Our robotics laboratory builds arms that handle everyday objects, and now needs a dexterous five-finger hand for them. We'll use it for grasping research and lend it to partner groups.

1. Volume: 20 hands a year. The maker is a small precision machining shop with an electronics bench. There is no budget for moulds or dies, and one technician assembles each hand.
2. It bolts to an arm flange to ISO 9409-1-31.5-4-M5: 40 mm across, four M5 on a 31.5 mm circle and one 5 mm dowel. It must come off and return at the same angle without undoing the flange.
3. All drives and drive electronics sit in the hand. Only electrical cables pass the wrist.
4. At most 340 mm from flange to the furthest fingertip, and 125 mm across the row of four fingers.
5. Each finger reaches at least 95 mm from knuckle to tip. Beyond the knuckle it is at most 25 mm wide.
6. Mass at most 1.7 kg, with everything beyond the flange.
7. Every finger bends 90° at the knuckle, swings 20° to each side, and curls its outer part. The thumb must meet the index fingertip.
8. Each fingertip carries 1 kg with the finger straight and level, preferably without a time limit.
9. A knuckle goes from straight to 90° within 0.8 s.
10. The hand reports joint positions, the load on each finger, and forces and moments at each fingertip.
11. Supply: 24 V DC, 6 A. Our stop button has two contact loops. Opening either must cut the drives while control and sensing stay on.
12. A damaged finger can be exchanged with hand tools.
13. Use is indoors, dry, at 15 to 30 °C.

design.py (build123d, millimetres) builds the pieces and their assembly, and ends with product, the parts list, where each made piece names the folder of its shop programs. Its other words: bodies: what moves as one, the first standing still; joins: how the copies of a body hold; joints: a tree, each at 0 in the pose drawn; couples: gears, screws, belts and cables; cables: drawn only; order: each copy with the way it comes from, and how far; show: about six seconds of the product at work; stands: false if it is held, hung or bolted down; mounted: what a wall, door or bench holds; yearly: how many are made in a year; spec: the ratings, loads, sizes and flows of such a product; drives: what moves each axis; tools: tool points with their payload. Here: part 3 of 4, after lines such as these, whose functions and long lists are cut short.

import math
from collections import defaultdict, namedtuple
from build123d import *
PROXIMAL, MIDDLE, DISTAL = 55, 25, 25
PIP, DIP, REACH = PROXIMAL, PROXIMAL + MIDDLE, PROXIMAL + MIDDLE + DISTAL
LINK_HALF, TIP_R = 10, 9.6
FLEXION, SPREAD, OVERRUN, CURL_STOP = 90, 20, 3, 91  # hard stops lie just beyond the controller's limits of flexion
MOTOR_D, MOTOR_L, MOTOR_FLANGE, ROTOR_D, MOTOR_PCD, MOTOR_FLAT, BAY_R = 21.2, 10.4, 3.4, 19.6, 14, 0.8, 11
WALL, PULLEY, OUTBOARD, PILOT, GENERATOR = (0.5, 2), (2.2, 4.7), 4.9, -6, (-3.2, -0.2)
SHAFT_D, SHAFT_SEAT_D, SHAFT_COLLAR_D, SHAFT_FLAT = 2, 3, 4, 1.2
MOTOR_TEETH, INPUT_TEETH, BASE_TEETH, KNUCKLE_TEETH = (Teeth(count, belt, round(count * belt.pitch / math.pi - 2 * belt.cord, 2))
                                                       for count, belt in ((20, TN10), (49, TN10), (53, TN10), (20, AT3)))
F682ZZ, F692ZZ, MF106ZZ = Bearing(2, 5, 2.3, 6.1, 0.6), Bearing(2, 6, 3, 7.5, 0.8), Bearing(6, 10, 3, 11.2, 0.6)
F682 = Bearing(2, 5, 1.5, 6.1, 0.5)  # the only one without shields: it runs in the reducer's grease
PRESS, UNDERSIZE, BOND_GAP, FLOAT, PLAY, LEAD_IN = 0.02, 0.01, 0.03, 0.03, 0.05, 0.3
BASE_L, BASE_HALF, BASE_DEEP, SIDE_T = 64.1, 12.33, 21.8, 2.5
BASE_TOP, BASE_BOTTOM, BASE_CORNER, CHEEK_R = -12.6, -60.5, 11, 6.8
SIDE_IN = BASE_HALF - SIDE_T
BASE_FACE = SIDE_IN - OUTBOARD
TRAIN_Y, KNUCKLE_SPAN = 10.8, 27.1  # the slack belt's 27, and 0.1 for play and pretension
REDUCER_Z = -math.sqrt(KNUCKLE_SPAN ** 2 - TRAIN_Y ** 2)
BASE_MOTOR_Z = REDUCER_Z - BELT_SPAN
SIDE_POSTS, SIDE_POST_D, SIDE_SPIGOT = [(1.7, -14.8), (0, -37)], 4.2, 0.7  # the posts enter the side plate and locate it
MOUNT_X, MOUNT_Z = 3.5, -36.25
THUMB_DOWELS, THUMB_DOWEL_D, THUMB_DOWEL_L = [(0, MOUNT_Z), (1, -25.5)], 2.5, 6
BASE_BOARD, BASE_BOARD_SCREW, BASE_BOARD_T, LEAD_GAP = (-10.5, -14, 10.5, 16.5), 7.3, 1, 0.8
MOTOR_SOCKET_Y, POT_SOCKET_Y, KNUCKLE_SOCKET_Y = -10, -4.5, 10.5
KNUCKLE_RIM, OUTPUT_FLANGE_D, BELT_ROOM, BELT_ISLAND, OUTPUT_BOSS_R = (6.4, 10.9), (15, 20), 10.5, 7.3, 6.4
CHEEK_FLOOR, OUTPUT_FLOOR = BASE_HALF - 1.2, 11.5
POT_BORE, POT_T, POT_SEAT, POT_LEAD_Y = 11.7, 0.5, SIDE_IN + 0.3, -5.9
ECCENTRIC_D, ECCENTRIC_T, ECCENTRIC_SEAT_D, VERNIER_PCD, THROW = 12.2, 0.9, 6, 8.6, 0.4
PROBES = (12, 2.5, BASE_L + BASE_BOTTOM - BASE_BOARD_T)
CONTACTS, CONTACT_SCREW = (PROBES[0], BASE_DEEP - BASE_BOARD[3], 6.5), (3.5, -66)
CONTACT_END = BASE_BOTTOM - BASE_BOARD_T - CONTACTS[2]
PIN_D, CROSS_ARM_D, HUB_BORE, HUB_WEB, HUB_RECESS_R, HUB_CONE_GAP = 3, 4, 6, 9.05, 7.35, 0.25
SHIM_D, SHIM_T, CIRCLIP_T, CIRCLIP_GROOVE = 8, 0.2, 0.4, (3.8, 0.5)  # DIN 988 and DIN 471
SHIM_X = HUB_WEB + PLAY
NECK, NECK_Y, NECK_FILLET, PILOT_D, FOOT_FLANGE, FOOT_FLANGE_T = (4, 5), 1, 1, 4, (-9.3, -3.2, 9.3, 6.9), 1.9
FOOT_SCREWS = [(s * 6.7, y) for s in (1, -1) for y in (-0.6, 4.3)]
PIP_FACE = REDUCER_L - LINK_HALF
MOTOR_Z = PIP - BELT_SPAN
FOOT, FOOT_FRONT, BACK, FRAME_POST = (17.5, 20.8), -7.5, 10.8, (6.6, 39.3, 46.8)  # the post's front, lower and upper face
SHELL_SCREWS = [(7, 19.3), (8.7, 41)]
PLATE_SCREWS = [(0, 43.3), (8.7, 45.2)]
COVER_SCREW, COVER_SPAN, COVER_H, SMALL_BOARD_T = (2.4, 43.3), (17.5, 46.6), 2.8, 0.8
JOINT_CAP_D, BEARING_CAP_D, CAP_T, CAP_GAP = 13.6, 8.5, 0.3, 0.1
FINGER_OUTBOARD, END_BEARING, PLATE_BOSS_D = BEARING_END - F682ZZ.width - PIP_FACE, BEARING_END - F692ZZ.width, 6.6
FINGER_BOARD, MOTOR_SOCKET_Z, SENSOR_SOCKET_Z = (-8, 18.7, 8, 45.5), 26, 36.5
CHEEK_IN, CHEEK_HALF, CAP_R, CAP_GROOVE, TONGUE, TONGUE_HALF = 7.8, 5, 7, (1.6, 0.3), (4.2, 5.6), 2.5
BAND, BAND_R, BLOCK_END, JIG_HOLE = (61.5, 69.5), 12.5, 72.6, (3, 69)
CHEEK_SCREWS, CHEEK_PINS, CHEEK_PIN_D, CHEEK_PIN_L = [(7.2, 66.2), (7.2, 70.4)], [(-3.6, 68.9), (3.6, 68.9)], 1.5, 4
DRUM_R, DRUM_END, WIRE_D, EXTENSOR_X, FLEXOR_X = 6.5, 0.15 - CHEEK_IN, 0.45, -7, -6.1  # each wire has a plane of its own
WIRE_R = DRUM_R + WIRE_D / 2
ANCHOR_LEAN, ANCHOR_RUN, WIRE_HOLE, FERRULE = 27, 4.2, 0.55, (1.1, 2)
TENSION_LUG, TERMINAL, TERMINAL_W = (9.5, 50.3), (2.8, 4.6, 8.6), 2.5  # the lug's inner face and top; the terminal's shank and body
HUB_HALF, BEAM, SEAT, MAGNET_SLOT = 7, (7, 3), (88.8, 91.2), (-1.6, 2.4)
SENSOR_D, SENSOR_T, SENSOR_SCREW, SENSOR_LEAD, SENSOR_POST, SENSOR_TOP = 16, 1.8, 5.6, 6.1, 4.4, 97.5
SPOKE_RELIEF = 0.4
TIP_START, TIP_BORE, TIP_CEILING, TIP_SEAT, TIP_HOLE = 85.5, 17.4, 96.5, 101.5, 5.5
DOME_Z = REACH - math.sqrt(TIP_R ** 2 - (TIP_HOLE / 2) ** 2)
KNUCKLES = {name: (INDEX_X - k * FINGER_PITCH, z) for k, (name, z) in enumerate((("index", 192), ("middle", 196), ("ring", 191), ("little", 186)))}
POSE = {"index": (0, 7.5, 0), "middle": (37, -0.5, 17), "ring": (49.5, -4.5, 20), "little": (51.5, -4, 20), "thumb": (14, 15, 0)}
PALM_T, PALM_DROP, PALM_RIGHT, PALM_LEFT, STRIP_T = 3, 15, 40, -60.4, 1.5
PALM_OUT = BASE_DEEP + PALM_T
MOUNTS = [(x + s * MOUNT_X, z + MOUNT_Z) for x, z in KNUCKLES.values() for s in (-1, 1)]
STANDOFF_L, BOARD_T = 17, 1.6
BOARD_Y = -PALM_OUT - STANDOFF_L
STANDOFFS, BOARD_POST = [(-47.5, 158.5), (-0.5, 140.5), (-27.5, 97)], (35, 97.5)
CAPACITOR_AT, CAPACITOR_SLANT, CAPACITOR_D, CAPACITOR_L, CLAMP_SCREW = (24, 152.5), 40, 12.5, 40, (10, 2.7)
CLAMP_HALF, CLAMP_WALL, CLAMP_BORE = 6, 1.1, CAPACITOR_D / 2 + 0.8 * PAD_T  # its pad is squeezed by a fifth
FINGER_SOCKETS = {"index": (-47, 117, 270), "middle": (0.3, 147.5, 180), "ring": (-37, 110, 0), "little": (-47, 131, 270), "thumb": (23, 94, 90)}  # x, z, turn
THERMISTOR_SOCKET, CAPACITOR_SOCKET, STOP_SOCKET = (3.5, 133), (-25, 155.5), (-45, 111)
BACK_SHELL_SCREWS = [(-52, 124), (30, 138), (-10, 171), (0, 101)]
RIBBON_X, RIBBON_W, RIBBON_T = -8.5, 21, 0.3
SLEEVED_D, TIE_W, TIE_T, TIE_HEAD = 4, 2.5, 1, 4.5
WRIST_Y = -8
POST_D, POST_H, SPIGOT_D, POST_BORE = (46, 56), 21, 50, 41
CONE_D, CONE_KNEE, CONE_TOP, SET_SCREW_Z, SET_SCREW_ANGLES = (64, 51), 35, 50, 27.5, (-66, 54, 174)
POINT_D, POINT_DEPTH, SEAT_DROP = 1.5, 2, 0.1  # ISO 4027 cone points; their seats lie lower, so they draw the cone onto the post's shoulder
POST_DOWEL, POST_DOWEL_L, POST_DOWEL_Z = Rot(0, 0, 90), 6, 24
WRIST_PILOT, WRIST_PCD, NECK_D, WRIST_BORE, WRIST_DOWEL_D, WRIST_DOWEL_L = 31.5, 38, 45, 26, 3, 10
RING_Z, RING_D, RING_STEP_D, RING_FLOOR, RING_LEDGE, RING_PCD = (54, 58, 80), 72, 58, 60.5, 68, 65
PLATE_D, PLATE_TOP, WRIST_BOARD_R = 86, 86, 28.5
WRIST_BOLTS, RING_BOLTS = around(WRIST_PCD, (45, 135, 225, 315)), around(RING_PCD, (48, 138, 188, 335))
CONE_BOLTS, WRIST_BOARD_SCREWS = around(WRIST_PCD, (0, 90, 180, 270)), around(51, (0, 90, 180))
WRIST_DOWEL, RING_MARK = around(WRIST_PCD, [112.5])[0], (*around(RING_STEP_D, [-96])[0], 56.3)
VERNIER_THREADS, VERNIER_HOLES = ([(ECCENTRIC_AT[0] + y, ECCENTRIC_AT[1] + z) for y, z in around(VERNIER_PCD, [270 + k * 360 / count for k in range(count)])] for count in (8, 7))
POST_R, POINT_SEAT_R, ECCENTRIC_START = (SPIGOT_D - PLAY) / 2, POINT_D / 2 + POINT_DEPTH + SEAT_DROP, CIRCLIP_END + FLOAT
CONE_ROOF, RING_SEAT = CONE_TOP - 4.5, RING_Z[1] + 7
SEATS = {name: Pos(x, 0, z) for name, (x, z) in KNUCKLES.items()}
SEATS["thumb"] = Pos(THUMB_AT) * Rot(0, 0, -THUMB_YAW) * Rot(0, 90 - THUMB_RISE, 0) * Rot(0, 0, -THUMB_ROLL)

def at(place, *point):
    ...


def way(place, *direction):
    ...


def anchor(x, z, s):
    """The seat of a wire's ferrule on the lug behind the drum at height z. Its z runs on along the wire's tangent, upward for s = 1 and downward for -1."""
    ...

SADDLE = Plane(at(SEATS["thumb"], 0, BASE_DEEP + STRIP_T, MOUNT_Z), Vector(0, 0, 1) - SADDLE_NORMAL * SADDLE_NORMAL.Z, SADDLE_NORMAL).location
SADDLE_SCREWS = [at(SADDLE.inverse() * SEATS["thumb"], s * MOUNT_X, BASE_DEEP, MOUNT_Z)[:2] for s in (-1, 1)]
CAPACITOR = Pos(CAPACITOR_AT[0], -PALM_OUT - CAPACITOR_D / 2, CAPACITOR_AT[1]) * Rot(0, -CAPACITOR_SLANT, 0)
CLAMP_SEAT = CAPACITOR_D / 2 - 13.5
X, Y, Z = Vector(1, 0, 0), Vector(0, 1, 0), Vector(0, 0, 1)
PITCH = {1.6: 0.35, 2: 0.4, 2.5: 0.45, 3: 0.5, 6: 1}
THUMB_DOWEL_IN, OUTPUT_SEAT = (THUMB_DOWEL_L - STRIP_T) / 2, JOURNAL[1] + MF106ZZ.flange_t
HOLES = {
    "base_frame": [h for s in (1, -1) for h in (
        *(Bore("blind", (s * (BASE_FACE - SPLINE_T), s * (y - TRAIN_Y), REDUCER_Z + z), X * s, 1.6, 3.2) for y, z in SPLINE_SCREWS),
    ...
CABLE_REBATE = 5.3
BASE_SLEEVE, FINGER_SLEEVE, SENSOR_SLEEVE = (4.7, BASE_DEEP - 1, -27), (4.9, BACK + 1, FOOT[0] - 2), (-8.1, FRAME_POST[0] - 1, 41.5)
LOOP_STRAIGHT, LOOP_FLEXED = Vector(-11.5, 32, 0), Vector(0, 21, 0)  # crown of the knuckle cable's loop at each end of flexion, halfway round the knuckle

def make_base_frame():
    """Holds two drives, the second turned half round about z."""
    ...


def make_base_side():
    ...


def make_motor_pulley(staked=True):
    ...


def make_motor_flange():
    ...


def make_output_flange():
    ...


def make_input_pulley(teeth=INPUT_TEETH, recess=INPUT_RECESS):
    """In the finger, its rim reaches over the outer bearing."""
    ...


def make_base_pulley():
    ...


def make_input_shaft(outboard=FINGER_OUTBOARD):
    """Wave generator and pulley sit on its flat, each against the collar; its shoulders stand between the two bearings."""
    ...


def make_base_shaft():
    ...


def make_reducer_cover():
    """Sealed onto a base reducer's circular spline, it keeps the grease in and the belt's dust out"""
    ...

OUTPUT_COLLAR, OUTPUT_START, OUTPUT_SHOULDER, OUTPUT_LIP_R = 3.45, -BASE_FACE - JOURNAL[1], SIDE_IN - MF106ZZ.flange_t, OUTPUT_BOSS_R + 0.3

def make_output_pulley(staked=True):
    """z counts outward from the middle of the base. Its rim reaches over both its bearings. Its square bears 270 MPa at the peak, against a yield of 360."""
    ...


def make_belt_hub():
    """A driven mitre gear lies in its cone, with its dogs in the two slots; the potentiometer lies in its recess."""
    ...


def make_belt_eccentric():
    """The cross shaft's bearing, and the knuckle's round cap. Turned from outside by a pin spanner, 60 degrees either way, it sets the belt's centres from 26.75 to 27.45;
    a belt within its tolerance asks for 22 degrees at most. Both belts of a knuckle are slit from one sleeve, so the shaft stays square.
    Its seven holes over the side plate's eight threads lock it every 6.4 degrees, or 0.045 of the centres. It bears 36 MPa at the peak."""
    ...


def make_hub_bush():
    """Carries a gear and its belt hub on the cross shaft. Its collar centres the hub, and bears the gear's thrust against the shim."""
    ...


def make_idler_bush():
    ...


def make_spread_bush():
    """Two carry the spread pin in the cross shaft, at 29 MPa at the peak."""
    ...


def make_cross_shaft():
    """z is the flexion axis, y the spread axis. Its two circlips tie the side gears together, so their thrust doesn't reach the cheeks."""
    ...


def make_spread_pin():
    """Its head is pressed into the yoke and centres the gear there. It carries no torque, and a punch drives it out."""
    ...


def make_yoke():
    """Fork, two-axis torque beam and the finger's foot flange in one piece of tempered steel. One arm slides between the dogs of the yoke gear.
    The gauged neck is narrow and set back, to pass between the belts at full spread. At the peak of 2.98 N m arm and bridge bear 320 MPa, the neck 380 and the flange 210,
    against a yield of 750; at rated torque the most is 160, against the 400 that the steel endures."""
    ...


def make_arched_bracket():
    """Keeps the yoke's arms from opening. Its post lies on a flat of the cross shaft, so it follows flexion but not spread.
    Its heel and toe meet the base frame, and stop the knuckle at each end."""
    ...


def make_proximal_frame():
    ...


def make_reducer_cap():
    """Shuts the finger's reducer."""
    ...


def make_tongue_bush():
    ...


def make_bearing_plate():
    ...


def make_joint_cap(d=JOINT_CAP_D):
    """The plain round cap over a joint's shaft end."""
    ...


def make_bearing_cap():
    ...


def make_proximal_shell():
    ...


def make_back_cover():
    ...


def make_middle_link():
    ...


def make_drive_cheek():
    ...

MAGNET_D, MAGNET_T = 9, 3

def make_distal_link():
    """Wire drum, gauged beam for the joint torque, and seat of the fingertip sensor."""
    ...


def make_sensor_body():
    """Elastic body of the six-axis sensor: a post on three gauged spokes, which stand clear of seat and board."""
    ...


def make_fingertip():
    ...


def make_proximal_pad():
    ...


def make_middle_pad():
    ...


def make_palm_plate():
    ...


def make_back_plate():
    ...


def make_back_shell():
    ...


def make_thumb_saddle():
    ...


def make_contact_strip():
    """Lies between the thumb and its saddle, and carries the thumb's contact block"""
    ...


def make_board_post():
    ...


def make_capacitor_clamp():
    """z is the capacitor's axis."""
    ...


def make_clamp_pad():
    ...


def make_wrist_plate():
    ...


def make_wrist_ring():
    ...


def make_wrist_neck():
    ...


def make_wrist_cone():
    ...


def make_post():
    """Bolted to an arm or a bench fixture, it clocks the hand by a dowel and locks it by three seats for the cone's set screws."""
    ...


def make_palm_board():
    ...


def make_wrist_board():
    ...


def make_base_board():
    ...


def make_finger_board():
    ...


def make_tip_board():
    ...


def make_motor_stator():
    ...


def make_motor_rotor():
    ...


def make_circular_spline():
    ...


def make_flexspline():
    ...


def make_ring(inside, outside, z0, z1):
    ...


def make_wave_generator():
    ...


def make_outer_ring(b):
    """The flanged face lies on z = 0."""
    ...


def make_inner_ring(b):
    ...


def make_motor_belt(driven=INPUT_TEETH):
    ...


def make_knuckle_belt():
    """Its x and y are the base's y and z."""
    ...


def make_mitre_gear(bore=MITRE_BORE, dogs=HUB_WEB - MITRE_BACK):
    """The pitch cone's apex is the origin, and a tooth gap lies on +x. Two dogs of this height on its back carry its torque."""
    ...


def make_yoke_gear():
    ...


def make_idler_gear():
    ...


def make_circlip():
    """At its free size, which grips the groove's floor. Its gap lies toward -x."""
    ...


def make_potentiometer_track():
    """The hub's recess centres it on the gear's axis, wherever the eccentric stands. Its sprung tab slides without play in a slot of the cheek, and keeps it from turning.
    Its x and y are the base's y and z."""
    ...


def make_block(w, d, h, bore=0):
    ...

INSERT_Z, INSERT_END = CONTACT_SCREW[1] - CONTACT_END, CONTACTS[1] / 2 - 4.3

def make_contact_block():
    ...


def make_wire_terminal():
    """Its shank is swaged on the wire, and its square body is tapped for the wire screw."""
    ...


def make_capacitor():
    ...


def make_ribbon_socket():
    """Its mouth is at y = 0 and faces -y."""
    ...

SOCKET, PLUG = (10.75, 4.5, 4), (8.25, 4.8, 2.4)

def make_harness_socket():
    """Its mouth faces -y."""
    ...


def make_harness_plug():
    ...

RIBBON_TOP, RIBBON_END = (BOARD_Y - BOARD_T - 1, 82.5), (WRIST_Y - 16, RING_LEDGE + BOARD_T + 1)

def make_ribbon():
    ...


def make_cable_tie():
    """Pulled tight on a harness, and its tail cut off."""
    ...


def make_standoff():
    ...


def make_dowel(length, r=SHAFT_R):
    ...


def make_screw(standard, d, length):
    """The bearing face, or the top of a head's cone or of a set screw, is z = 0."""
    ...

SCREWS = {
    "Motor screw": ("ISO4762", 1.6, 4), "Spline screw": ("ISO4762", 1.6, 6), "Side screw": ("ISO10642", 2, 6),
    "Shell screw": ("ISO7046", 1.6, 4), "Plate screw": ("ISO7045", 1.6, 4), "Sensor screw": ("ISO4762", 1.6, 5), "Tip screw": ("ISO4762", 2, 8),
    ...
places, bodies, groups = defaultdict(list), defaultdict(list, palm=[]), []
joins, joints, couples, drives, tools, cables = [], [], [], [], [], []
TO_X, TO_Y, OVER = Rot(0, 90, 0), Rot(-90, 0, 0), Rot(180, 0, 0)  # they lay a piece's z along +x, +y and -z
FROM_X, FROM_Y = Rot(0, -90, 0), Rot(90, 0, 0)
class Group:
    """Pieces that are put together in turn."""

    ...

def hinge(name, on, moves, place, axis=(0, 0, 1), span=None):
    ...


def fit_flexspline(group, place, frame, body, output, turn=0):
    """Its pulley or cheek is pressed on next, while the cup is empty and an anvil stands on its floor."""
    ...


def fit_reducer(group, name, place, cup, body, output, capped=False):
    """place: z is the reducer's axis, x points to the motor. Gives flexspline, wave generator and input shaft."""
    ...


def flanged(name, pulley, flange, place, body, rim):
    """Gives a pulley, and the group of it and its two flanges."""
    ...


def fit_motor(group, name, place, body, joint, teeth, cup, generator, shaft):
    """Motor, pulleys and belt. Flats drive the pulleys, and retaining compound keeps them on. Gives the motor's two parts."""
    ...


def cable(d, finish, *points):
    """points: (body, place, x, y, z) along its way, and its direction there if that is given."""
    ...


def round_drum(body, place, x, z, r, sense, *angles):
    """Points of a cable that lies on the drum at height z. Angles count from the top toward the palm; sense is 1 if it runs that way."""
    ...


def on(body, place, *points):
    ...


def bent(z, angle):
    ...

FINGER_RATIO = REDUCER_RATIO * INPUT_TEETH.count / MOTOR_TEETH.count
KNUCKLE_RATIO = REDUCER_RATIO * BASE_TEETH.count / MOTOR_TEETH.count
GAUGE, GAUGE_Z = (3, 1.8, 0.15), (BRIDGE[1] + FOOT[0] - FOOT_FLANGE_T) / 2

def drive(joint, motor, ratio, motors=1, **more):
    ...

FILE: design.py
def fit_module(f):
    """One finger module, built aside as a group."""
    flexion, spread, curl = POSE[f]
    B = SEATS[f]
    C = B * Rot(flexion, 0, 0)
    P = C * Rot(0, spread, 0)
    M = P * bent(PIP, curl)
    D = M * bent(DIP, curl)
    cross, proximal, middle, distal = (f"{f} {link}" for link in ("cross", "proximal", "middle link", "distal"))
    # These are the module's ranges. On the palm, the controller keeps a spreading finger off its neighbour, and the thumb off the capacitor's clamp:
    # at -20, -10, 0, 6 and from 12 of spread it lets the thumb bend 34, 40, 52, 62 and the whole 90.
    hinge(f"{f} flexion", "palm", cross, B, (1, 0, 0), [-flexion, FLEXION - flexion])
    hinge(f"{f} spread", cross, proximal, C, (0, 1, 0), [-SPREAD - spread, SPREAD - spread])
    hinge(f"{f} middle joint", proximal, middle, P * Pos(0, 0, PIP), (1, 0, 0), [-curl, FLEXION - curl])
    hinge(f"{f} end joint", middle, distal, M * Pos(0, 0, DIP), (1, 0, 0), [-curl, FLEXION - curl])

    # Finger body: the third drive, the two outer links, sensor and covers
    link = Group(f"{f} middle link")
    block = link.put("Middle link", M, middle)
    link.put("Tongue bush", M * Pos(0, 0, PIP) * TO_X, middle, press=block)
    link.bearing("F692ZZ", M * Pos(END_BEARING, 0, DIP) * TO_X, block, middle, distal)
    for y, z in CHEEK_PINS:
        link.put("Cheek pin", M * Pos(CHEEK_PIN_L / 2 - CHEEK_IN, y, z) * FROM_X, middle, travel=6, press=block)
    link.put("Angle sensor", M * Pos(0, 0, BLOCK_END), middle, glue=block)
    end = Group(f"{f} distal link")
    drum = end.put("Distal link", D, distal)
    end.put("Distal gauge", D * Pos(0, BEAM[1] / 2, 87.65) * TO_Y, distal, glue=drum)
    magnet = end.put("Angle magnet", D * Pos(0, 0, DIP) * TO_X, distal, (1, 0, 0))
    joins.append([end.put("End joint pin", D * Pos(-9, 0, DIP) * TO_X, distal, glue=drum), magnet, "glue"])
    side = Group(f"{f} drive cheek")
    cheek = side.put("Drive cheek", M, middle)
    side.bearing("F692ZZ", M * Pos(-END_BEARING, 0, DIP) * FROM_X, cheek, middle, distal)
    side.take(end, way(M, 1, 0, 0))
    outboard = Group(f"{f} bearing plate")
    axis = P * Pos(PIP_FACE, 0, PIP) * TO_X
    bearing_plate = outboard.put("Bearing plate", P, proximal)
    outboard.bearing("F682ZZ", axis * Pos(0, 0, FINGER_OUTBOARD), bearing_plate, proximal, f"{f} finger input")

    finger = Group(f"{f} finger")
    frame = finger.put("Proximal frame", P, proximal)
    cup = fit_flexspline(finger, axis, frame, proximal, middle, curl)
    # Two crossed wires of prestretched 7x7 stainless rope tie the distal drum to the fixed one, so both joints bend alike. They pull 57 N at the peak and break at 160.
    # Their ferrules are swaged on with the finger in a jig. The wire screw draws both to 29 N, and has 0.7 of travel left for when they have bedded in.
    flexor_start, flexor_end, extensor_end = P * anchor(FLEXOR_X, PIP, -1), D * anchor(FLEXOR_X, DIP, -1), D * anchor(EXTENSOR_X, DIP, 1)
    tensioner, leaves = P * Pos(EXTENSOR_X, 0, PIP - WIRE_R) * TO_Y, math.degrees(math.acos(2 * WIRE_R / MIDDLE))
    finger.put("Wire terminal", tensioner, proximal, (-1, 0, 0), 8)
    finger.screws("Wire screw", [(tensioner * Pos(0, 0, BACK), proximal)])
    finger.step([finger.copy("Ferrule", flexor_start, proximal)], way(P, -1, 0, 0), 8)
    finger.put("Cable sleeve", P * Pos(SENSOR_SLEEVE), proximal, (-1, 0, 0), glue=frame)
    finger.take(side, way(M, -1, 0, 0))
    joins.append([cheek, cup, "press"])
    reducer = fit_reducer(finger, f"{f} finger", axis, cup, proximal, middle, capped=True)
    finger.take(link, way(M, 1, 0, 0))
    finger.screws("Plate screw", [(M * Pos(1.2 - LINK_HALF, y, z) * FROM_X, middle) for y, z in CHEEK_SCREWS])
    for seat in (flexor_end, extensor_end):
        finger.step([finger.copy("Ferrule", seat, distal)], way(P, -1, 0, 0), 8)
    cable(WIRE_D, "steel", (proximal, flexor_start, 0, 0, FERRULE[1]), *round_drum(proximal, P, FLEXOR_X, PIP, WIRE_R, 1, ANCHOR_LEAN - 90),
          *round_drum(middle, M, FLEXOR_X, PIP, WIRE_R, 1, -leaves), *round_drum(middle, M, FLEXOR_X, DIP, WIRE_R, -1, 180 - leaves),
          *round_drum(distal, D, FLEXOR_X, DIP, WIRE_R, -1, ANCHOR_LEAN, ANCHOR_LEAN - 45, ANCHOR_LEAN - 90), (distal, flexor_end, 0, 0, FERRULE[1]))
    cable(WIRE_D, "steel", (proximal, tensioner, 0, 0, TERMINAL[1]), *round_drum(proximal, P, EXTENSOR_X, PIP, WIRE_R, -1, 180, 180 - ANCHOR_LEAN),
          *round_drum(middle, M, EXTENSOR_X, PIP, WIRE_R, -1, leaves), *round_drum(middle, M, EXTENSOR_X, DIP, WIRE_R, 1, 180 + leaves),
          *round_drum(distal, D, EXTENSOR_X, DIP, WIRE_R, 1, -90 - ANCHOR_LEAN), (distal, extensor_end, 0, 0, FERRULE[1]))
    couples.append({"follows": f"{f} end joint", "drive": f"{f} middle joint", "ratio": 1, "cable": True})
    drive(f"{f} middle joint", fit_motor(finger, f"{f} finger", axis, proximal, f"{f} middle joint", INPUT_TEETH, *reducer), FINGER_RATIO)
    root = Group(f"{f} yoke")
    yoke = root.put("Yoke", P, proximal)
    root.put("Strain gauge", P * Pos(0, NECK_Y - NECK[1] / 2, GAUGE_Z) * FROM_Y, proximal, glue=yoke)
    root.put("Strain gauge", P * Pos(NECK[0] / 2, NECK_Y, GAUGE_Z) * TO_X * Rot(0, 0, 90), proximal, glue=yoke)
    finger.take(root, way(P, 0, 0, -1))
    finger.screws("Finger screw", [(P * Pos(x, y, FOOT[0] - FOOT_FLANGE_T) * OVER, proximal) for x, y in FOOT_SCREWS])
    shell = finger.put("Proximal shell", P, proximal, (0, -1, 0))
    for s, facing in ((1, TO_X), (-1, FROM_X)):
        finger.screws("Shell screw", [(P * Pos(s * LINK_HALF, y, z) * facing, proximal) for y, z in SHELL_SCREWS])
    finger.take(outboard, way(P, 1, 0, 0))
    finger.screws("Shell screw", [(P * Pos(LINK_HALF, y, z) * TO_X, proximal) for y, z in PLATE_SCREWS])
    finger.put("Bearing cap", P * Pos(LINK_HALF - CAP_T, 0, PIP) * TO_X, proximal, glue=bearing_plate)
    finger.put("Joint cap", M * Pos(-LINK_HALF, 0, PIP) * FROM_X, middle, glue=cheek)
    for s, facing, flank in ((1, TO_X, block), (-1, FROM_X, cheek)):
        finger.put("Bearing cap", M * Pos(s * (LINK_HALF - CAP_T), 0, DIP) * facing, middle, glue=flank)
    finger.put("Finger board", P * Pos(0, BACK, 0) * TO_Y * Rot(0, 0, 180), proximal)
    finger.put("Cable sleeve", P * Pos(FINGER_SLEEVE), proximal, (0, 1, 0), glue=frame)
    finger.put("Back cover", P, proximal, (0, 1, 0))
    finger.screws("Plate screw", [(P * Pos(s * COVER_SCREW[0], BACK + COVER_H - 1.3, COVER_SCREW[1]) * TO_Y, proximal) for s in (1, -1)])
    sensor = Group(f"{f} tip sensor")
    elastic = sensor.put("Sensor body", D, distal)
    sensor.put("Gauge rosette", D * Pos(0, 0, SEAT[1] + SPOKE_RELIEF) * OVER, distal, glue=elastic)
    sensor.put("Lead grommet", D * Pos(0, SENSOR_LEAD, SEAT[1]), distal, glue=elastic)
    finger.take(sensor, way(D, 0, 0, 1))
    finger.put("Tip board", D * Pos(0, 0, SEAT[1] + SENSOR_T), distal)
    finger.screws("Sensor screw", [(D * Pos(s * SENSOR_SCREW, 0, SEAT[1] + SENSOR_T + SMALL_BOARD_T), distal) for s in (1, -1)])
    finger.put("Fingertip", D, distal)
    finger.screws("Tip screw", [(D * Pos(0, 0, TIP_SEAT), distal)])
    tools.append({"on": f"Fingertip-{len(places['Fingertip'])}", "at": at(D, 0, -TIP_R, DOME_Z), "payload_kg": 1})
    if f in ("index", "thumb"):
        finger.put("Proximal pad", P, proximal, (0, -1, 0), glue=shell)
        finger.put("Middle pad", M, middle, (0, -1, 0), glue=block)

    # Differential: cross shaft with its bushes and both driven gears
    knuckle = Group(f"{f} differential")
    spider = knuckle.put("Cross shaft", C * TO_X, cross)
    for facing in (FROM_Y, TO_Y):
        knuckle.put("Spread bush", C * facing, cross, travel=8, press=spider)
    keyed_place, idler_place, bushed = P * TO_Y * Rot(0, 0, 90), C * FROM_Y * Rot(0, 0, 90 + spread), Group(f"{f} idler")
    keyed = knuckle.put("Yoke gear", keyed_place, proximal)
    idler = bushed.put("Idler gear", idler_place, f"{f} idler")
    bushed.put("Idler bush", idler_place, f"{f} idler", (0, 0, -1), glue=idler)
    knuckle.take(bushed, way(idler_place, 0, 0, 1))
    hubs = {}
    for side_name, s in (("left", 1), ("right", -1)):
        name = f"{f} {side_name} gear"
        place = C * Rot(0, -s * 90, 0) * Rot(0, 0, 90 - spread)
        wheel = Group(name)
        gear = wheel.put("Mitre gear", place, name)
        wheel.put("Hub bush", place, name, travel=8, press=gear)
        hubs[s] = wheel.put("Belt hub", place, name, glue=gear)
        wheel.put("Potentiometer wiper", place * Pos(0, 0, HUB_WEB), name, glue=hubs[s])
        knuckle.take(wheel, way(place, 0, 0, 1))
        arm = C * Rot(0, -s * 90, 0) * Rot(0, 0, 90 + s * 90)
        knuckle.put("Gear shim", arm * Pos(0, 0, SHIM_X), cross, travel=8)  # chosen to set the backlash
        knuckle.put("Circlip", arm * Pos(0, 0, SHIM_X + SHIM_T), cross, travel=8, clamp=spider)
        hinge(name, cross, name, place)
        couples.append({"follows": name, "drive": f"{f} spread", "ratio": -1, "between": [gear, keyed]})
    hinge(f"{f} idler", cross, f"{f} idler", C * FROM_Y)
    couples.append({"follows": f"{f} idler", "drive": name, "ratio": -1, "between": [idler, gear]})
    knuckle.take(finger, way(P, 0, 0, 1))
    knuckle.put("Arched bracket", C, cross, (0, 0, -1))
    knuckle.put("Spread pin", keyed_place, proximal, press=yoke)

    # Base: two drives, each with its input on one side and its output belt on the other
    base = Group(f"{f} module")
    base_frame = base.copy("Base frame", B, "palm")
    plates = {}
    for side_name, other, s in (("left", "right", 1), ("right", "left", -1)):
        T = B * Rot(0, 0, 90 - s * 90)
        plates[s] = Group(f"{f} {other} side")
        plate = plates[s].put("Base side", T, "palm")
        for size, x, y, body in (("F682ZZ", SIDE_IN, -TRAIN_Y, f"{f} {side_name} input"), ("MF106ZZ", OUTPUT_SHOULDER, TRAIN_Y, f"{f} {other} output")):
            plates[s].bearing(size, T * Pos(x, y, REDUCER_Z) * TO_X, plate, "palm", body)
    base.step([base_frame], [0, 0, 1])
    for side_name, s, joint, partner in (("left", 1, "flexion", "spread"), ("right", -1, "spread", "flexion")):
        name = f"{f} {side_name}"
        axis = B * Rot(0, 0, 90 - s * 90) * Pos(BASE_FACE, -TRAIN_Y, REDUCER_Z) * TO_X
        hinge(f"{name} output", "palm", f"{name} output", axis)
        cup = fit_flexspline(base, axis, base_frame, "palm", f"{name} output")
        pulley, with_flanges = flanged(f"{name} output pulley", "Output pulley", "Output flange", axis * Pos(0, 0, -BASE_FACE) * OVER, f"{name} output", KNUCKLE_RIM)
        base.take(with_flanges, way(axis, 0, 0, -1), 15)
        joins.append([pulley, cup, "press"])
        reducer = fit_reducer(base, name, axis, cup, "palm", f"{name} output")
        belt = f"Knuckle belt-{len(places['Knuckle belt']) + (3 - s) // 2}"
        # One hub turns by flexion plus spread, the other by flexion minus spread, and each output with its hub.
        couples.append({"follows": f"{name} output", "drive": f"{f} flexion" if joint == "flexion" else f"{name} gear", "between": [pulley, hubs[s]], "belt": belt})
        motor = fit_motor(base, name, axis, "palm", f"{name} output", BASE_TEETH, *reducer)
        drive(f"{f} {joint}", motor, KNUCKLE_RATIO, 2, **{"with": f"{f} {partner}"})  # both motors drive both axes, which share this torque; one is named for each
    base.put("Cable sleeve", B * Pos(BASE_SLEEVE), "palm", (1, 0, 0), glue=base_frame)
    base.take(knuckle, way(B, 0, 0, 1))
    for s in (1, -1):
        T = B * Rot(0, 0, 90 + s * 90)
        base.put("Knuckle belt", T * Plane.YZ.location, "palm", None)
        base.put("Potentiometer track", T * Plane.YZ.offset(POT_SEAT).location, "palm", travel=8)
        base.take(plates[-s], way(T, 1, 0, 0))
        base.screws("Side screw", [(T * Pos(BASE_HALF, y, z) * TO_X, "palm") for y, z in SIDE_POSTS])
        base.put("Belt eccentric", T, "palm", (1, 0, 0), 8)
        base.screws("Vernier screw", [(T * Pos(CHEEK_FLOOR + ECCENTRIC_T, *VERNIER_HOLES[0]) * TO_X, "palm")])
    under = B * Pos(0, 0, BASE_BOTTOM) * Rot(0, 180, 0)
    board = base.put("Base board", under, "palm")
    base.screws("Plate screw", [(under * Pos(s * BASE_BOARD_SCREW, 0, BASE_BOARD_T), "palm") for s in (1, -1)])
    base.put("Spring probes", under * Pos(0, BASE_BOARD[3] - PROBES[1] / 2, BASE_BOARD_T), "palm", solder=board)

    # Five wires cross the back of the knuckle between two sleeves, in a sideways loop that flexion draws out.
    top, tip_board, sockets, edge = BACK + SMALL_BOARD_T, SEAT[1] + SENSOR_T + SMALL_BOARD_T, BASE_BOTTOM - BASE_BOARD_T - 0.6, BASE_BOARD[2]
    x, y, z = BASE_SLEEVE
    crown = LOOP_STRAIGHT + (LOOP_FLEXED - LOOP_STRAIGHT) * flexion / FLEXION
    cable(1.2, "light grey plastic", *on("palm", B, (edge - 0.5, KNUCKLE_SOCKET_Y, sockets), (edge + 1.2, 13, sockets + 0.3), (edge + 0.4, 17, BASE_BOTTOM + 0.6), (8.4, 18, -56.5), (7.5, 20, -47),
                                         (CABLE_REBATE + 0.8, y + 0.2, -39), (CABLE_REBATE + 0.7, y + 0.2, -33.5), (x, y, z - 0.5, 0, 0, 1), (x, y, z + 4), (x, y, -12)),
          (cross, B * Rot(flexion / 2, 0, 0), *crown), *on(proximal, P, (4.2, 14, 10), FINGER_SLEEVE, (4.9, BACK + 1.1, 18.2), (4.9, top + 0.6, 20.3)))
    # The sensor cable runs inside the links, crossed over both drums beside the wires, so its length stays the same as the finger curls.
    (x, y, z), r = SENSOR_SLEEVE, DRUM_R + 0.45
    cable(0.8, "light grey plastic", *on(proximal, P, (-7.4, top + 0.6, SENSOR_SOCKET_Z, -1, 0, 0), (-8.5, top - 0.3, SENSOR_SOCKET_Z, 0, -1, 0), (-8.3, 8, 37), (x, y, z - 1), (x, y, z + 3), (-6.6, 3.2, 47.2)),
          *round_drum(proximal, P, -6, PIP, r, -1, 175, 150), *round_drum(middle, M, -6, PIP, r, -1, leaves), *on(middle, M, (-5.9, -2.8, 63.3), (-5.1, 0, PIP + MIDDLE / 2)),
          *round_drum(middle, M, -4, DIP, r, 1, 180 + leaves), *round_drum(distal, D, -3.9, DIP, r, 1, 245, 275),
          *on(distal, D, (-2.2, 6.8, 84.5), (0.4, SENSOR_LEAD, 89), (0.4, SENSOR_LEAD, SEAT[1]), (0.4, SENSOR_LEAD, tip_board)))
    cable(0.3, "copper", *on(middle, M, (1.5, 0, BLOCK_END + 0.4), (2, -0.8, 74.6), (2, -2.4, 78)),
          *on(distal, D, (2, 0, 82.4), (2, 3.6, 83.4), (1.4, 6, 85.2), (-0.5, SENSOR_LEAD + 0.3, 90), (-0.5, SENSOR_LEAD + 0.3, tip_board)))
    cable(0.3, "copper", *on(distal, D, (-0.5, 1.7, 87.5), (-0.5, 4.5, 88), (-0.5, SENSOR_LEAD - 0.3, 90.5), (-0.5, SENSOR_LEAD - 0.3, tip_board)))
    cable(0.3, "copper", *on(distal, D, (0, 3.6, SEAT[1] + SPOKE_RELIEF - 0.1), (0, 4.5, SEAT[1] - 0.7),  # the rosette's leads pass under the sensor's rim and up through the grommet
                             *((0, SENSOR_LEAD - 0.65, z, 0, 0, 1) for z in (SEAT[1], tip_board)), (1.5, 5.2, tip_board + 1), (4.2, 4.6, tip_board + 0.1)))
    x, y, z = NECK[0] / 2 + 0.3, NECK_Y - NECK[1] / 2 - 0.3, GAUGE_Z + 0.6
    for lane, *start in ((3.65, (1.4, y, z), (x + 0.3, y, z + 0.3), (x + 0.7, y + 1.5, z + 0.7)), (3.25, (x, NECK_Y + 1.4, z))):
        cable(0.3, "copper", *on(proximal, P, *start, (lane - 0.5, 8, 15.2), (lane, 11.2, 16), (lane, top + 0.2, 18), (lane, top + 0.2, 22)))
    cable(0.2, "copper", *on(proximal, P, (2.4, 8.4, MOTOR_Z - 6.5), (0, BACK - 0.5, 25.5), (-7, BACK - 0.4, MOTOR_SOCKET_Z), (-8.4, BACK + 0.4, MOTOR_SOCKET_Z), (-7.4, top + 0.5, MOTOR_SOCKET_Z)))
    for s in (1, -1):  # flex leads of motor and potentiometer, under the side plate and round the board's edge
        T = B * Rot(0, 0, 90 - s * 90)
        motor_lead, track_lead = ([(edge + 0.2, y, BASE_BOTTOM + 0.4), (edge + 0.6, y, BASE_BOTTOM - 0.6), (edge - 0.5, y, sockets)] for y in (MOTOR_SOCKET_Y, POT_SOCKET_Y))
        cable(0.2, "copper", *on("palm", T, (3.2, MOTOR_SOCKET_Y, BASE_MOTOR_Z - MOTOR_D / 2), *((x, MOTOR_SOCKET_Y, BASE_BOTTOM + 0.4, 1, 0, 0) for x in (5, edge - 1)), *motor_lead))
        floor, groove = OUTPUT_FLOOR - 0.15, SIDE_IN + 0.25
        cable(0.2, "copper", *on("palm", T, (POT_SEAT, -2.3, -6.6), (floor - 0.4, -2.3, -6.6), (floor, -2.5, -7.1), (floor, -2.8, -7.9), (floor, -5.1, -14.7), (floor, POT_LEAD_Y, -16.5, 0, 0, -1),
                                 (groove, POT_LEAD_Y, -18), (groove, POT_LEAD_Y, -19), (groove, POT_LEAD_Y, BASE_BOTTOM + LEAD_GAP, 0, 0, -1), *track_lead))
    return base


modules = {f: fit_module(f) for f in POSE}
ORIGIN, WRIST = Location(), Pos(0, WRIST_Y, 0)
CONTACT = Pos(0, BASE_DEEP - CONTACTS[1] / 2, CONTACT_END)

thumb = Group("thumb on its saddle")
thumb.take(modules["thumb"], [0, 0, 1])
contacts = Group("thumb contacts")
contacts.put("Contact strip", SEATS["thumb"] * Pos(0, BASE_DEEP + STRIP_T, 0) * FROM_Y, "palm")
contacts.put("Contact block", SEATS["thumb"] * CONTACT, "palm", (0, -1, 0))
contacts.screws("Board screw", [(SEATS["thumb"] * Pos(s * CONTACT_SCREW[0], BASE_DEEP + STRIP_T, CONTACT_SCREW[1]) * TO_Y, "palm") for s in (1, -1)])
dowelled = Group("dowelled saddle")  # the dowels take the thumb's spread torque, 380 N each at the peak
saddle = dowelled.put("Thumb saddle", SADDLE, "palm")
for x, z in THUMB_DOWELS:
    dowelled.put("Thumb dowel", SEATS["thumb"] * Pos(x, BASE_DEEP + STRIP_T + THUMB_DOWEL_IN, z) * FROM_Y, "palm", travel=8, press=saddle)
for group in (contacts, dowelled):
    thumb.take(group, way(SEATS["thumb"], 0, 1, 0))
thumb.screws("Saddle screw", [(SADDLE * Pos(x, y, -PALM_T) * OVER, "palm") for x, y in SADDLE_SCREWS])

palm = Group("four fingers")
palm_plate = palm.put("Palm plate", ORIGIN, "palm")
for f in KNUCKLES:
    palm.take(modules[f], [-1, 0, 0], 110)
    palm.screws("Module screw", [(SEATS[f] * Pos(s * MOUNT_X, -PALM_OUT, MOUNT_Z) * FROM_Y, "palm") for s in (1, -1)])
back = Group("back of the palm")
back.put("Back plate", ORIGIN, "palm")
for f in KNUCKLES:
    back.put("Contact block", SEATS[f] * CONTACT, "palm", (0, -1, 0))
    back.screws("Side screw", [(SEATS[f] * Pos(s * CONTACT_SCREW[0], PALM_OUT, CONTACT_SCREW[1]) * TO_Y, "palm") for s in (1, -1)])
palm.take(back, [0, 1, 0])
palm.screws("Module screw", [(Pos(x, PALM_OUT, z) * TO_Y, "palm") for x, z in MOUNTS])

hand = Group("hand")
hand.put("Wrist plate", WRIST, "palm")
hand.put("Board post", Pos(BOARD_POST[0], BOARD_Y + 4, PLATE_TOP), "palm")
hand.screws("Wrist screw", [(Pos(BOARD_POST[0], BOARD_Y + 4, RING_Z[2]) * OVER, "palm")])
hand.take(thumb, [0, 0, 1])
hand.take(palm, [0, 0, 1], 90)
hand.screws("Foot screw", [(WRIST * Pos(h.at) * OVER, "palm") for h in HOLES["wrist_plate"] if h.kind == "sink" and h.out.Z < 0])

wrist = Group("wrist")
neck = wrist.put("Wrist neck", WRIST, "palm")
wrist.put("Wrist dowel", WRIST * Pos(*WRIST_DOWEL, (CONE_TOP + RING_Z[0] - WRIST_DOWEL_L) / 2), "palm", press=neck)
wrist.put("Wrist ring", WRIST, "palm")
wrist.screws("Wrist screw", [(WRIST * Pos(x, y, RING_FLOOR), "palm") for x, y in WRIST_BOLTS])
wrist_board = wrist.put("Wrist board", WRIST * Pos(0, 0, RING_LEDGE), "palm")
wrist.screws("Ledge screw", [(WRIST * Pos(x, y, RING_LEDGE + BOARD_T), "palm") for x, y in WRIST_BOARD_SCREWS])
lower_socket = wrist.put("Ribbon socket", Pos(RIBBON_X, RIBBON_END[0], RING_LEDGE + BOARD_T), "palm", solder=wrist_board)
hand.take(wrist, [0, 0, -1])
hand.screws("Ring screw", [(WRIST * Pos(x, y, RING_SEAT) * OVER, "palm") for x, y in RING_BOLTS])
hand.put("Wrist cone", WRIST, "palm", (0, 0, -1))
hand.screws("Neck screw", [(WRIST * Pos(x, y, CONE_ROOF) * OVER, "palm") for x, y in CONE_BOLTS])

whole = Group("whole")
BOARD = Pos(0, BOARD_Y, 0) * FROM_Y
whole.put("Post dowel", WRIST * POST_DOWEL * Pos(POST_BORE / 2, 0, POST_DOWEL_Z) * TO_X, "palm", travel=8, press=whole.put("Post", WRIST, "palm"))
whole.take(hand, [0, 0, 1])
for angle in SET_SCREW_ANGLES:
    whole.screws("Cone screw", [(WRIST * Rot(0, 0, angle) * Pos(POST_R - POINT_DEPTH + SCREWS["Cone screw"][2], 0, SET_SCREW_Z) * TO_X, "palm")])
lined = Group("lined clamp")
lining = lined.put("Clamp pad", CAPACITOR, "palm", (0, 1, 0), glue=lined.put("Capacitor clamp", CAPACITOR, "palm"))
whole.put("Capacitor", CAPACITOR * Pos(0, 0, -CLAMP_HALF), "palm", (0, -1, 0), clamp=lining)
whole.take(lined, [0, -1, 0], 15)
whole.screws("Clamp screw", [(CAPACITOR * Pos(CLAMP_SCREW[0], CLAMP_SEAT, CLAMP_SCREW[1]) * FROM_Y, "palm")])
for x, z in STANDOFFS:
    whole.put("Standoff", Pos(x, -PALM_OUT, z) * FROM_Y, "palm")
palm_board = whole.put("Palm board", BOARD, "palm")
whole.screws("Board screw", [(BOARD * Pos(x, z, BOARD_T), "palm") for x, z in [*STANDOFFS, BOARD_POST]])
upper_socket = whole.put("Ribbon socket", BOARD * Pos(RIBBON_X, RIBBON_TOP[1], BOARD_T), "palm", solder=palm_board)
ribbon = whole.put("Ribbon cable", Pos(RIBBON_X, 0, 0), "palm", None, clamp=upper_socket)
joins.append([ribbon, lower_socket, "clamp"])
whole.put("Back shell", ORIGIN, "palm", (0, 1, 0))
whole.screws("Board screw", [(Pos(x, PALM_OUT + 2.2, z) * TO_Y, "palm") for x, z in BACK_SHELL_SCREWS])

# Harnesses, from each module's contact block to its plug on the palm board
PLUG_Y = BOARD_Y - BOARD_T - SOCKET[2] / 2
HARNESSES = {
    "index": (SLEEVED_D, "black rubber", [(31, 16, 119), (42, 2, 111), (53, -20, 98), (47, -41, 105), (34, -50.2, 110), (-5, -50.2, 123.5), (-46, -50.2, 138), (-60, -49, 137), (-66, -47, 126),
                                  (-61, PLUG_Y, 117.5)]),
    "middle": (2.2, "light grey plastic", [(0, 15, 129), (-7, 2, 130), (-7, -12, 131), (-7.5, -23, 135.5), (-5, -32, 148), (2, -38.5, 156), (7, -42, 160), (3, PLUG_Y - 0.5, 157), (0.6, PLUG_Y, 153.5)]),
    "ring": (2.2, "black rubber", [(-25, 15, 112), (-40, -5, 103), (-50, -26, 103), (-51, -42, 104), (-44, PLUG_Y - 1, 101), (-38.5, PLUG_Y, 102.5)]),
    "little": (2.2, "dark grey plastic", [(-51, 14, 107), (-58, 0, 107), (-63, -22, 114), (-64, -36, 125), (-59, PLUG_Y + 1, 131)]),
    "thumb": (2.2, "dark grey plastic", [(-3, 10, 84), (-2, 12.5, 91), (5, 17, 99), (20, 18, 106), (35, 10, 108), (46, -8, 99), (49, -30, 94), (47, -44, 92), (37, PLUG_Y, 92.5)]),
}
for f, (d, finish, points) in HARNESSES.items():
    x, z, turn = FINGER_SOCKETS[f]
    port = BOARD * Pos(x, z, BOARD_T) * Rot(0, 0, turn)
    whole.put("Harness plug", port, "palm", (0, -1, 0), 5, press=whole.put("Harness socket", port, "palm", solder=palm_board))
    cable(d, finish, ("palm", SEATS[f] * CONTACT, 0, -CONTACTS[1] / 2, 2), *on("palm", ORIGIN, *points), ("palm", port, 0, 1 - PLUG[1], SOCKET[2] / 2))
    if d == SLEEVED_D:  # a tie at each end of its run across the board
        for point, head_turn in ((4, -90), (8, 0)):
            _, spot, heading = cables[-1]["through"][point]
            whole.put("Cable tie", Plane(spot, Z.cross(Vector(heading)), heading).location * Rot(0, 0, head_turn), "palm", None)
for s in (0, 1):  # the buffer capacitor's two leads, and the pair that reports the stop circuit
    cable(1, "black rubber", *on("palm", CAPACITOR, (5 * s - 2.5, 0, CAPACITOR_L - CLAMP_HALF), (4 * s - 4.5, 0, CAPACITOR_L - 3 + s)),
          *on("palm", ORIGIN, (-8 - 3 * s, -33, 176), (-15 - 9 * s, -33, 166), (-22 - 5 * s, -32, 159), (CAPACITOR_SOCKET[0] + 1 - 2 * s, BOARD_Y + 5, CAPACITOR_SOCKET[1])))
    cable(1.3, "dark grey plastic", *on("palm", ORIGIN, (STOP_SOCKET[0] - 0.7 + 1.4 * s, BOARD_Y + 3, STOP_SOCKET[1]), (-49 + 3 * s, -34, 106), (-57 + 5 * s, -37, 95), (-51 + 4 * s, -37, 80 + 5 * s), (-45 + 3 * s, -37, 81 + 4 * s),
                                        (-36, -38.5, 86 + 2 * s), (-27 + s, -44.5, 80), (-19 + s, -43, 75 + 2 * s), (-16 + s, -34, 75 + 2 * s), (-18 + 2.5 * s, -18, 75), (-19 + 2.5 * s, -13, RING_LEDGE + BOARD_T)))
whole.put("Thermistor", Pos(18, -PALM_OUT, 173.5) * FROM_Y, "palm", glue=palm_plate)
cable(2.2, "light grey plastic", *on("palm", ORIGIN, (18, -PALM_OUT - 1, 173.5), (17.5, -33, 173), (12, -42, 167), (3, PLUG_Y - 5, 150), (2.5, PLUG_Y - 5, 137), (THERMISTOR_SOCKET[0], PLUG_Y - 1, THERMISTOR_SOCKET[1])))


def copies(piece, shape):
    return [Part(shape.wrapped.Moved(place.wrapped)) for place in places[piece]]


def screws(piece):
    return copies(piece, make_screw(*SCREWS[piece]))


if __name__ == "__main__":
    assembly = Compound(children=[
        *copies("Middle link", make_middle_link()),  # Middle link
        *copies("F682 outer ring", make_outer_ring(F682)),  # F682 outer ring
        *copies("F682 inner ring", make_inner_ring(F682)),  # F682 inner ring
        *copies("F682ZZ outer ring", make_outer_ring(F682ZZ)),  # F682ZZ outer ring
        *copies("F682ZZ inner ring", make_inner_ring(F682ZZ)),  # F682ZZ inner ring
        *copies("Angle sensor", make_block(3, 3, 0.8)),  # Angle sensor
        *copies("Distal link", make_distal_link()),  # Distal link
        *copies("Angle magnet", make_ring(SHAFT_D + 0.04, MAGNET_D, -MAGNET_T / 2, MAGNET_T / 2)),  # Angle magnet
        *copies("End joint pin", make_dowel(18)),  # End joint pin
        *copies("Drive cheek", make_drive_cheek()),  # Drive cheek
        *copies("Bearing plate", make_bearing_plate()),  # Bearing plate
        *copies("Bearing cap", make_bearing_cap()),  # Bearing cap
        *copies("Joint cap", make_joint_cap()),  # Joint cap
        *copies("Proximal frame", make_proximal_frame()),  # Proximal frame
        *copies("MF106ZZ outer ring", make_outer_ring(MF106ZZ)),  # MF106ZZ outer ring
        *copies("MF106ZZ inner ring", make_inner_ring(MF106ZZ)),  # MF106ZZ inner ring
        *copies("Flexspline", make_flexspline()),  # Flexspline
        *copies("Circular spline", make_circular_spline()),  # Circular spline
        *copies("Wave generator", make_wave_generator()),  # Wave generator
        *copies("Input shaft", make_input_shaft()),  # Input shaft
        *copies("Base shaft", make_base_shaft()),  # Base shaft
        *copies("Reducer cap", make_reducer_cap()),  # Reducer cap
        *copies("Reducer cover", make_reducer_cover()),  # Reducer cover
        *copies("Tongue bush", make_tongue_bush()),  # Tongue bush
        *copies("Base pulley", make_base_pulley()),  # Base pulley
        *copies("Input pulley", make_input_pulley()),  # Input pulley
        *copies("Motor stator", make_motor_stator()),  # Motor stator
        *copies("Motor rotor", make_motor_rotor()),  # Motor rotor
        *copies("Motor pulley", make_motor_pulley()),  # Motor pulley
        *copies("Motor belt", make_motor_belt()),  # Motor belt
        *copies("Base belt", make_motor_belt(BASE_TEETH)),  # Base belt
        *copies("Motor flange", make_motor_flange()),  # Motor flange
        *copies("Output flange", make_output_flange()),  # Output flange
        *copies("Wire terminal", make_wire_terminal()),  # Wire terminal
        *copies("Ferrule", make_ring(WIRE_D, FERRULE[0], 0, FERRULE[1])),  # Ferrule
        *copies("Proximal shell", make_proximal_shell()),  # Proximal shell
        *copies("Finger board", make_finger_board()),  # Finger board
        *copies("Cable sleeve", make_block(2, 2, 3, bore=1.3)),  # Cable sleeve
        *copies("Back cover", make_back_cover()),  # Back cover
        *copies("Sensor body", make_sensor_body()),  # Sensor body
        *copies("Lead grommet", make_ring(1.7, 2.17, 0, SENSOR_T)),  # Lead grommet
        *copies("Tip board", make_tip_board()),  # Tip board
        *copies("Fingertip", make_fingertip()),  # Fingertip
        *copies("Proximal pad", make_proximal_pad()),  # Proximal pad
        *copies("Middle pad", make_middle_pad()),  # Middle pad
        *copies("Yoke", make_yoke()),  # Yoke
        *copies("Cross shaft", make_cross_shaft()),  # Cross shaft

        *copies("Spread bush", make_spread_bush()),  # Spread bush
        *copies("Hub bush", make_hub_bush()),  # Hub bush
        *copies("Mitre gear", make_mitre_gear()),  # Mitre gear
        *copies("Yoke gear", make_yoke_gear()),  # Yoke gear
        *copies("Gear shim", make_ring(CROSS_ARM_D + PLAY, SHIM_D, 0, SHIM_T)),  # Gear shim
        *copies("Circlip", make_circlip()),  # Circlip
        *copies("Idler gear", make_idler_gear()),  # Idler gear
        *copies("Idler bush", make_idler_bush()),  # Idler bush
        *copies("Cheek pin", make_dowel(CHEEK_PIN_L, CHEEK_PIN_D / 2)),  # Cheek pin
        *copies("Thumb dowel", make_dowel(THUMB_DOWEL_L, THUMB_DOWEL_D / 2)),  # Thumb dowel
        *copies("Wrist dowel", make_dowel(WRIST_DOWEL_L, WRIST_DOWEL_D / 2)),  # Wrist dowel
        *copies("Post dowel", make_dowel(POST_DOWEL_L, WRIST_DOWEL_D / 2)),  # Post dowel
        *copies("F692ZZ outer ring", make_outer_ring(F692ZZ)),  # F692ZZ outer ring
        *copies("F692ZZ inner ring", make_inner_ring(F692ZZ)),  # F692ZZ inner ring
        *copies("Belt eccentric", make_belt_eccentric()),  # Belt eccentric
        *copies("Belt hub", make_belt_hub()),  # Belt hub
        *copies("Potentiometer wiper", make_ring(POT_BORE + 0.6, 2 * (HUB_RECESS_R - BOND_GAP), 0, POT_SEAT - POT_T - HUB_WEB - FLOAT)),  # Potentiometer wiper
        *copies("Arched bracket", make_arched_bracket()),  # Arched bracket
        *copies("Spread pin", make_spread_pin()),  # Spread pin
        *copies("Base frame", make_base_frame()),  # Base frame
        *copies("Base side", make_base_side()),  # Base side
        *copies("Potentiometer track", make_potentiometer_track()),  # Potentiometer track
        *copies("Output pulley", make_output_pulley()),  # Output pulley
        *copies("Knuckle belt", make_knuckle_belt()),  # Knuckle belt
        *copies("Base board", make_base_board()),  # Base board
        *copies("Spring probes", make_block(*PROBES)),  # Spring probes
        *copies("Contact block", make_contact_block()),  # Contact block
        *copies("Thermistor", make_block(3, 3, 1)),  # Thermistor
        *copies("Contact strip", make_contact_strip()),  # Contact strip
        *copies("Strain gauge", make_block(*GAUGE)),  # Strain gauge
        *copies("Distal gauge", make_block(*GAUGE)),  # Distal gauge
        *copies("Gauge rosette", make_ring(2.6, 8, 0, 0.15)),  # Gauge rosette
        *copies("Thumb saddle", make_thumb_saddle()),  # Thumb saddle
        *copies("Palm plate", make_palm_plate()),  # Palm plate
        *copies("Back plate", make_back_plate()),  # Back plate
        *copies("Wrist plate", make_wrist_plate()),  # Wrist plate
        *copies("Board post", make_board_post()),  # Board post
        *copies("Wrist cone", make_wrist_cone()),  # Wrist cone
        *copies("Wrist neck", make_wrist_neck()),  # Wrist neck
        *copies("Wrist ring", make_wrist_ring()),  # Wrist ring
        *copies("Wrist board", make_wrist_board()),  # Wrist board
        *copies("Ribbon socket", make_ribbon_socket()),  # Ribbon socket
        *copies("Post", make_post()),  # Post
        *copies("Capacitor", make_capacitor()),  # Capacitor
        *copies("Capacitor clamp", make_capacitor_clamp()),  # Capacitor clamp
        *copies("Clamp pad", make_clamp_pad()),  # Clamp pad
        *copies("Standoff", make_standoff()),  # Standoff
        *copies("Palm board", make_palm_board()),  # Palm board
        *copies("Ribbon cable", make_ribbon()),  # Ribbon cable
        *copies("Harness socket", make_harness_socket()),  # Harness socket
        *copies("Harness plug", make_harness_plug()),  # Harness plug
        *copies("Cable tie", make_cable_tie()),  # Cable tie
        *copies("Back shell", make_back_shell()),  # Back shell
        *screws("Spline screw"),  # Spline screw
        *screws("Motor screw"),  # Motor screw
        *screws("Plate screw"),  # Plate screw
        *screws("Wire screw"),  # Wire screw
        *screws("Vernier screw"),  # Vernier screw
        *screws("Finger screw"),  # Finger screw
        *screws("Ledge screw"),  # Ledge screw
        *screws("Shell screw"),  # Shell screw
        *screws("Sensor screw"),  # Sensor screw
        *screws("Tip screw"),  # Tip screw
        *screws("Side screw"),  # Side screw
        *screws("Saddle screw"),  # Saddle screw
        *screws("Module screw"),  # Module screw
        *screws("Neck screw"),  # Neck screw
        *screws("Foot screw"),  # Foot screw
        *screws("Wrist screw"),  # Wrist screw
        *screws("Board screw"),  # Board screw
        *screws("Cone screw"),  # Cone screw
        *screws("Ring screw"),  # Ring screw
        *screws("Clamp screw"),  # Clamp screw
    ])


def made(name, material, finish, **more):
    return {name: {"folder": name.lower().replace(" ", "_"), "material": material, "finish": finish, **more}}


def bought(name, material, finish, grams, **more):
    return {"bought": name, "material": material, "finish": finish, "grams": grams, **more}


def gesture(seconds, **fingers):
    return {"seconds": seconds, "move": {f"{f} {joint}": angle - drawn for f, angles in fingers.items()
                                         for joint, angle, drawn in zip(("flexion", "spread", "middle joint"), angles, POSE[f])}}


def thread(male, d, start, end):
    return {"male": male, "d": d, "pitch": PITCH[d], "from": start, "to": end}


STRONG, PLAIN, SHEET, STAINLESS, TOUGH, BRONZE = "aluminium 7075-T6", "aluminium 6061-T6", "aluminium 5052-H32", "stainless steel 303", "alloy steel 42CrMo4", "phosphor bronze"
SHIM, BRASS = "stainless steel 304", "brass C260"  # the brass is drawn half hard, and can still be staked
MOTOR = "flat brushless outer-rotor motor with Hall sensors and winding thermistor, 21.2 x 10.4, 24 V 3 W, 3.2 mNm at 6000 rpm"
# Motor, reducer, gears, knuckle belt and potentiometer are made to order
REDUCER = "strain wave gear set size 5, 100:1, 20 x 13.6"
POTENTIOMETER = "conductive plastic ring potentiometer 10k, 14.7 x 1.1, floating track with a sprung tab"
GEAR = "case-hardened mitre bevel gear m1 z14, 25 degrees pressure angle, lapped to 0.03 backlash"
product = {
    "name": "Five-finger dexterous robot hand",
    "yearly": 20,
    "pieces": {
        **{k: v for name in ("Input pulley", "Base pulley", "Belt hub", "Proximal frame", "Bearing plate", "Back cover",
                             "Middle link", "Drive cheek", "Distal link", "Sensor body") for k, v in made(name, STRONG, "aluminium").items()},
        **{k: v for name in ("Motor pulley", "Output pulley") for k, v in made(name, BRASS, "brass", set=True).items()},
        **{k: v for name in ("Base frame", "Base side") for k, v in made(name, STRONG, "grey anodised aluminium").items()},
        **{k: v for name in ("Fingertip", "Reducer cover", "Capacitor clamp", "Wrist cone") for k, v in made(name, PLAIN, "aluminium").items()},
        **{k: v for name in ("Palm plate", "Back plate", "Thumb saddle", "Board post", "Wrist plate", "Post") for k, v in made(name, PLAIN, "grey anodised aluminium").items()},
        **{k: v for name in ("Yoke", "Cross shaft", "Spread pin") for k, v in made(name, TOUGH, "nickel").items()},
        **{k: v for name in ("Input shaft", "Base shaft", "Reducer cap") for k, v in made(name, STAINLESS, "stainless steel").items()},
        **{k: v for name in ("Motor flange", "Output flange", "Joint cap", "Bearing cap") for k, v in made(name, SHIM, "stainless steel").items()},
        **{k: v for name in ("Palm board", "Wrist board", "Base board", "Finger board", "Tip board") for k, v in made(name, "FR4", "#2f4a3a plastic").items()},
        **{k: v for name in ("Idler bush", "Hub bush", "Spread bush", "Tongue bush") for k, v in made(name, BRONZE, "bronze").items()},
        **{k: v for name in ("Arched bracket", "Belt eccentric") for k, v in made(name, BRONZE, "nickel").items()},
        **made("Proximal shell", SHEET, "aluminium"),
        **made("Contact strip", SHEET, "aluminium"),
        **made("Proximal pad", "rubber NBR", "black rubber"),
        **made("Middle pad", "rubber NBR", "black rubber"),
        **made("Clamp pad", "rubber NBR", "black rubber"),
        **made("Back shell", "PA12", "dark grey plastic"),
        **made("Wrist ring", PLAIN, "white paint"),
        **made("Wrist neck", PLAIN, "black anodised aluminium"),
        "Motor stator": bought(MOTOR, "steel", "black plastic", 9, threads=[thread(False, 1.6, [0, s * MOTOR_PCD / 2, WALL[0]], [0, s * MOTOR_PCD / 2, WALL[0] - 3.1]) for s in (1, -1)]),
        "Motor rotor": bought(MOTOR, "steel", "steel", 6),
        "Circular spline": bought(REDUCER, "steel", "steel", 5),
        "Flexspline": bought(REDUCER, "steel", "steel", 3.3),
        "Wave generator": bought(REDUCER, "steel", "steel", 2.7),
        "Motor belt": bought("timing belt TN10, 1 mm pitch, 2 wide, endless, 82 teeth", "rubber", "black rubber", 0.1, flexible=True),
        "Base belt": bought("timing belt TN10, 1 mm pitch, 2 wide, endless, 84 teeth", "rubber", "black rubber", 0.1, flexible=True),
        "Knuckle belt": bought("timing belt AT3 GEN III with steel cords, 3 mm pitch, 4 wide, endless, 38 teeth, in matched pairs", "rubber", "black rubber", 1.1, flexible=True),
        "Mitre gear": bought(f"{GEAR}, bore 5 H6, with two dogs", "steel", "steel", 2.6),
        "Yoke gear": bought(f"{GEAR}, bore 4, with two long dogs", "steel", "steel", 2.9),
        "Idler gear": bought(f"{GEAR}, bore 4", "steel", "steel", 2.6),
        "Gear shim": bought("shim ring 4 x 8 x 0.2, steel, DIN 988", "steel", "steel", 0.06),
        "Circlip": bought("shaft circlip DIN 471 4 x 0.4, groove 3.8 x 0.5", "spring steel", "blackened steel", 0.043, flexible=True),
        **{f"{size} {ring} ring": bought(f"{kind} flanged ball bearing {size}, {b.bore} x {b.outside} x {b.width}", "steel", "steel", grams * share)
           for kind, size, b, grams in (("open", "F682", F682, 0.2), ("shielded", "F682ZZ", F682ZZ, 0.25), ("shielded", "F692ZZ", F692ZZ, 0.45), ("shielded", "MF106ZZ", MF106ZZ, 0.8))
           for ring, share in (("outer", 0.6), ("inner", 0.4))},
        "End joint pin": bought("parallel pin ISO 2338, 2 h8 x 18", "steel", "steel", 0.44),
        "Cheek pin": bought("coiled spring pin ISO 8750, 1.5 x 4", "spring steel", "steel", 0.04),
        "Thumb dowel": bought("hardened dowel pin ISO 8734, 2.5 m6 x 6", "steel", "steel", 0.23),
        "Wrist dowel": bought("hardened dowel pin ISO 8734, 3 m6 x 10", "steel", "steel", 0.55),
        "Post dowel": bought("hardened dowel pin ISO 8734, 3 m6 x 6", "steel", "steel", 0.33),
        "Wire terminal": bought("swaged terminal for 0.45 wire rope, tapped M1.6", "stainless steel", "steel", 0.16, threads=[thread(False, 1.6, [0, 0, TERMINAL[2]], [0, 0, TERMINAL[2] - 3])]),
        "Cable sleeve": bought("silicone strain relief sleeve for a 1.2 cable", "silicone rubber", "grey rubber", 0.01),
        "Lead grommet": bought("silicone sleeving 1.7 x 2.2", "silicone rubber", "grey rubber", 0.003),
        "Ferrule": bought("swaged stop sleeve for 0.45 wire rope", "stainless steel", "steel", 0.013),
        "Potentiometer track": bought(POTENTIOMETER, "plastic", "black plastic", 0.1),
        "Potentiometer wiper": bought(POTENTIOMETER, "bronze", "bronze", 0.05),
        "Strain gauge": bought("foil strain gauge bridge for steel, 1 kilohm", "plastic", "orange plastic", 0.001),
        "Distal gauge": bought("foil strain gauge half bridge, 1 kilohm", "plastic", "orange plastic", 0.001),
        "Gauge rosette": bought("foil strain gauge rosette, six half bridges of 1 kilohm", "plastic", "orange plastic", 0.01),
        "Thermistor": bought("NTC thermistor 10k with lead", "plastic", "black plastic", 0.02),
        "Angle magnet": bought("diametric ring magnet 9 x 2 x 3", "steel", "blackened steel", 1.3),
        "Angle sensor": bought("magnetic angle sensor 3.3 V on a flex lead, 3 x 3", "plastic", "black plastic", 0.05),
        "Spring probes": bought("right-angle spring probe connector, 5 ways, 2 A", "plastic", "black plastic", 0.3),
        "Contact block": bought("target block for spring probes, 5 ways, 2 A, with two M2 inserts, moulded on its harness", "plastic", "black plastic", 0.8,
                                threads=[thread(False, 2, [s * CONTACT_SCREW[0], CONTACTS[1] / 2, INSERT_Z], [s * CONTACT_SCREW[0], INSERT_END, INSERT_Z]) for s in (1, -1)]),
        "Capacitor": bought(f"electrolytic capacitor 2200 uF 35 V, {CAPACITOR_D} x {CAPACITOR_L}", "aluminium", "dark grey plastic", 8),
        "Ribbon socket": bought("flat cable socket with locking clip, 20 ways, 1 mm pitch, 1 A each", "plastic", "white plastic", 0.6),
        "Harness socket": bought("side-entry socket JST GH, 6 ways, 1 A each", "plastic", "white plastic", 0.25),
        "Harness plug": bought("keyed crimp plug JST GH, 6 ways, 1 A each", "plastic", "white plastic", 0.1),
        "Cable tie": bought("cable tie 2.5 x 100", "nylon", "black plastic", 0.12),
        "Ribbon cable": bought("flat flexible cable, 20 ways, 1 mm pitch, contacts on opposite faces", "PET", "white plastic", 0.6, flexible=True),
        "Standoff": bought("hexagon standoff M2 x 17, male and female", "brass", "nickel", 1.8,
                           threads=[thread(True, 2, [0, 0, 0], [0, 0, -2.8]), thread(False, 2, [0, 0, STANDOFF_L], [0, 0, STANDOFF_L - 5])]),
        **{name: {"bought": f"{standard} M{d}x{length}", "finish": "zinc steel"} for name, (standard, d, length) in SCREWS.items() if standard not in ("ISO7046", "ISO4027")},
        "Cone screw": bought("cone-point set screw ISO 4027 M6 x 10", "steel", "blackened steel", 1.6, threads=[thread(True, 6, [0, 0, 0], [0, 0, -7.7])]),
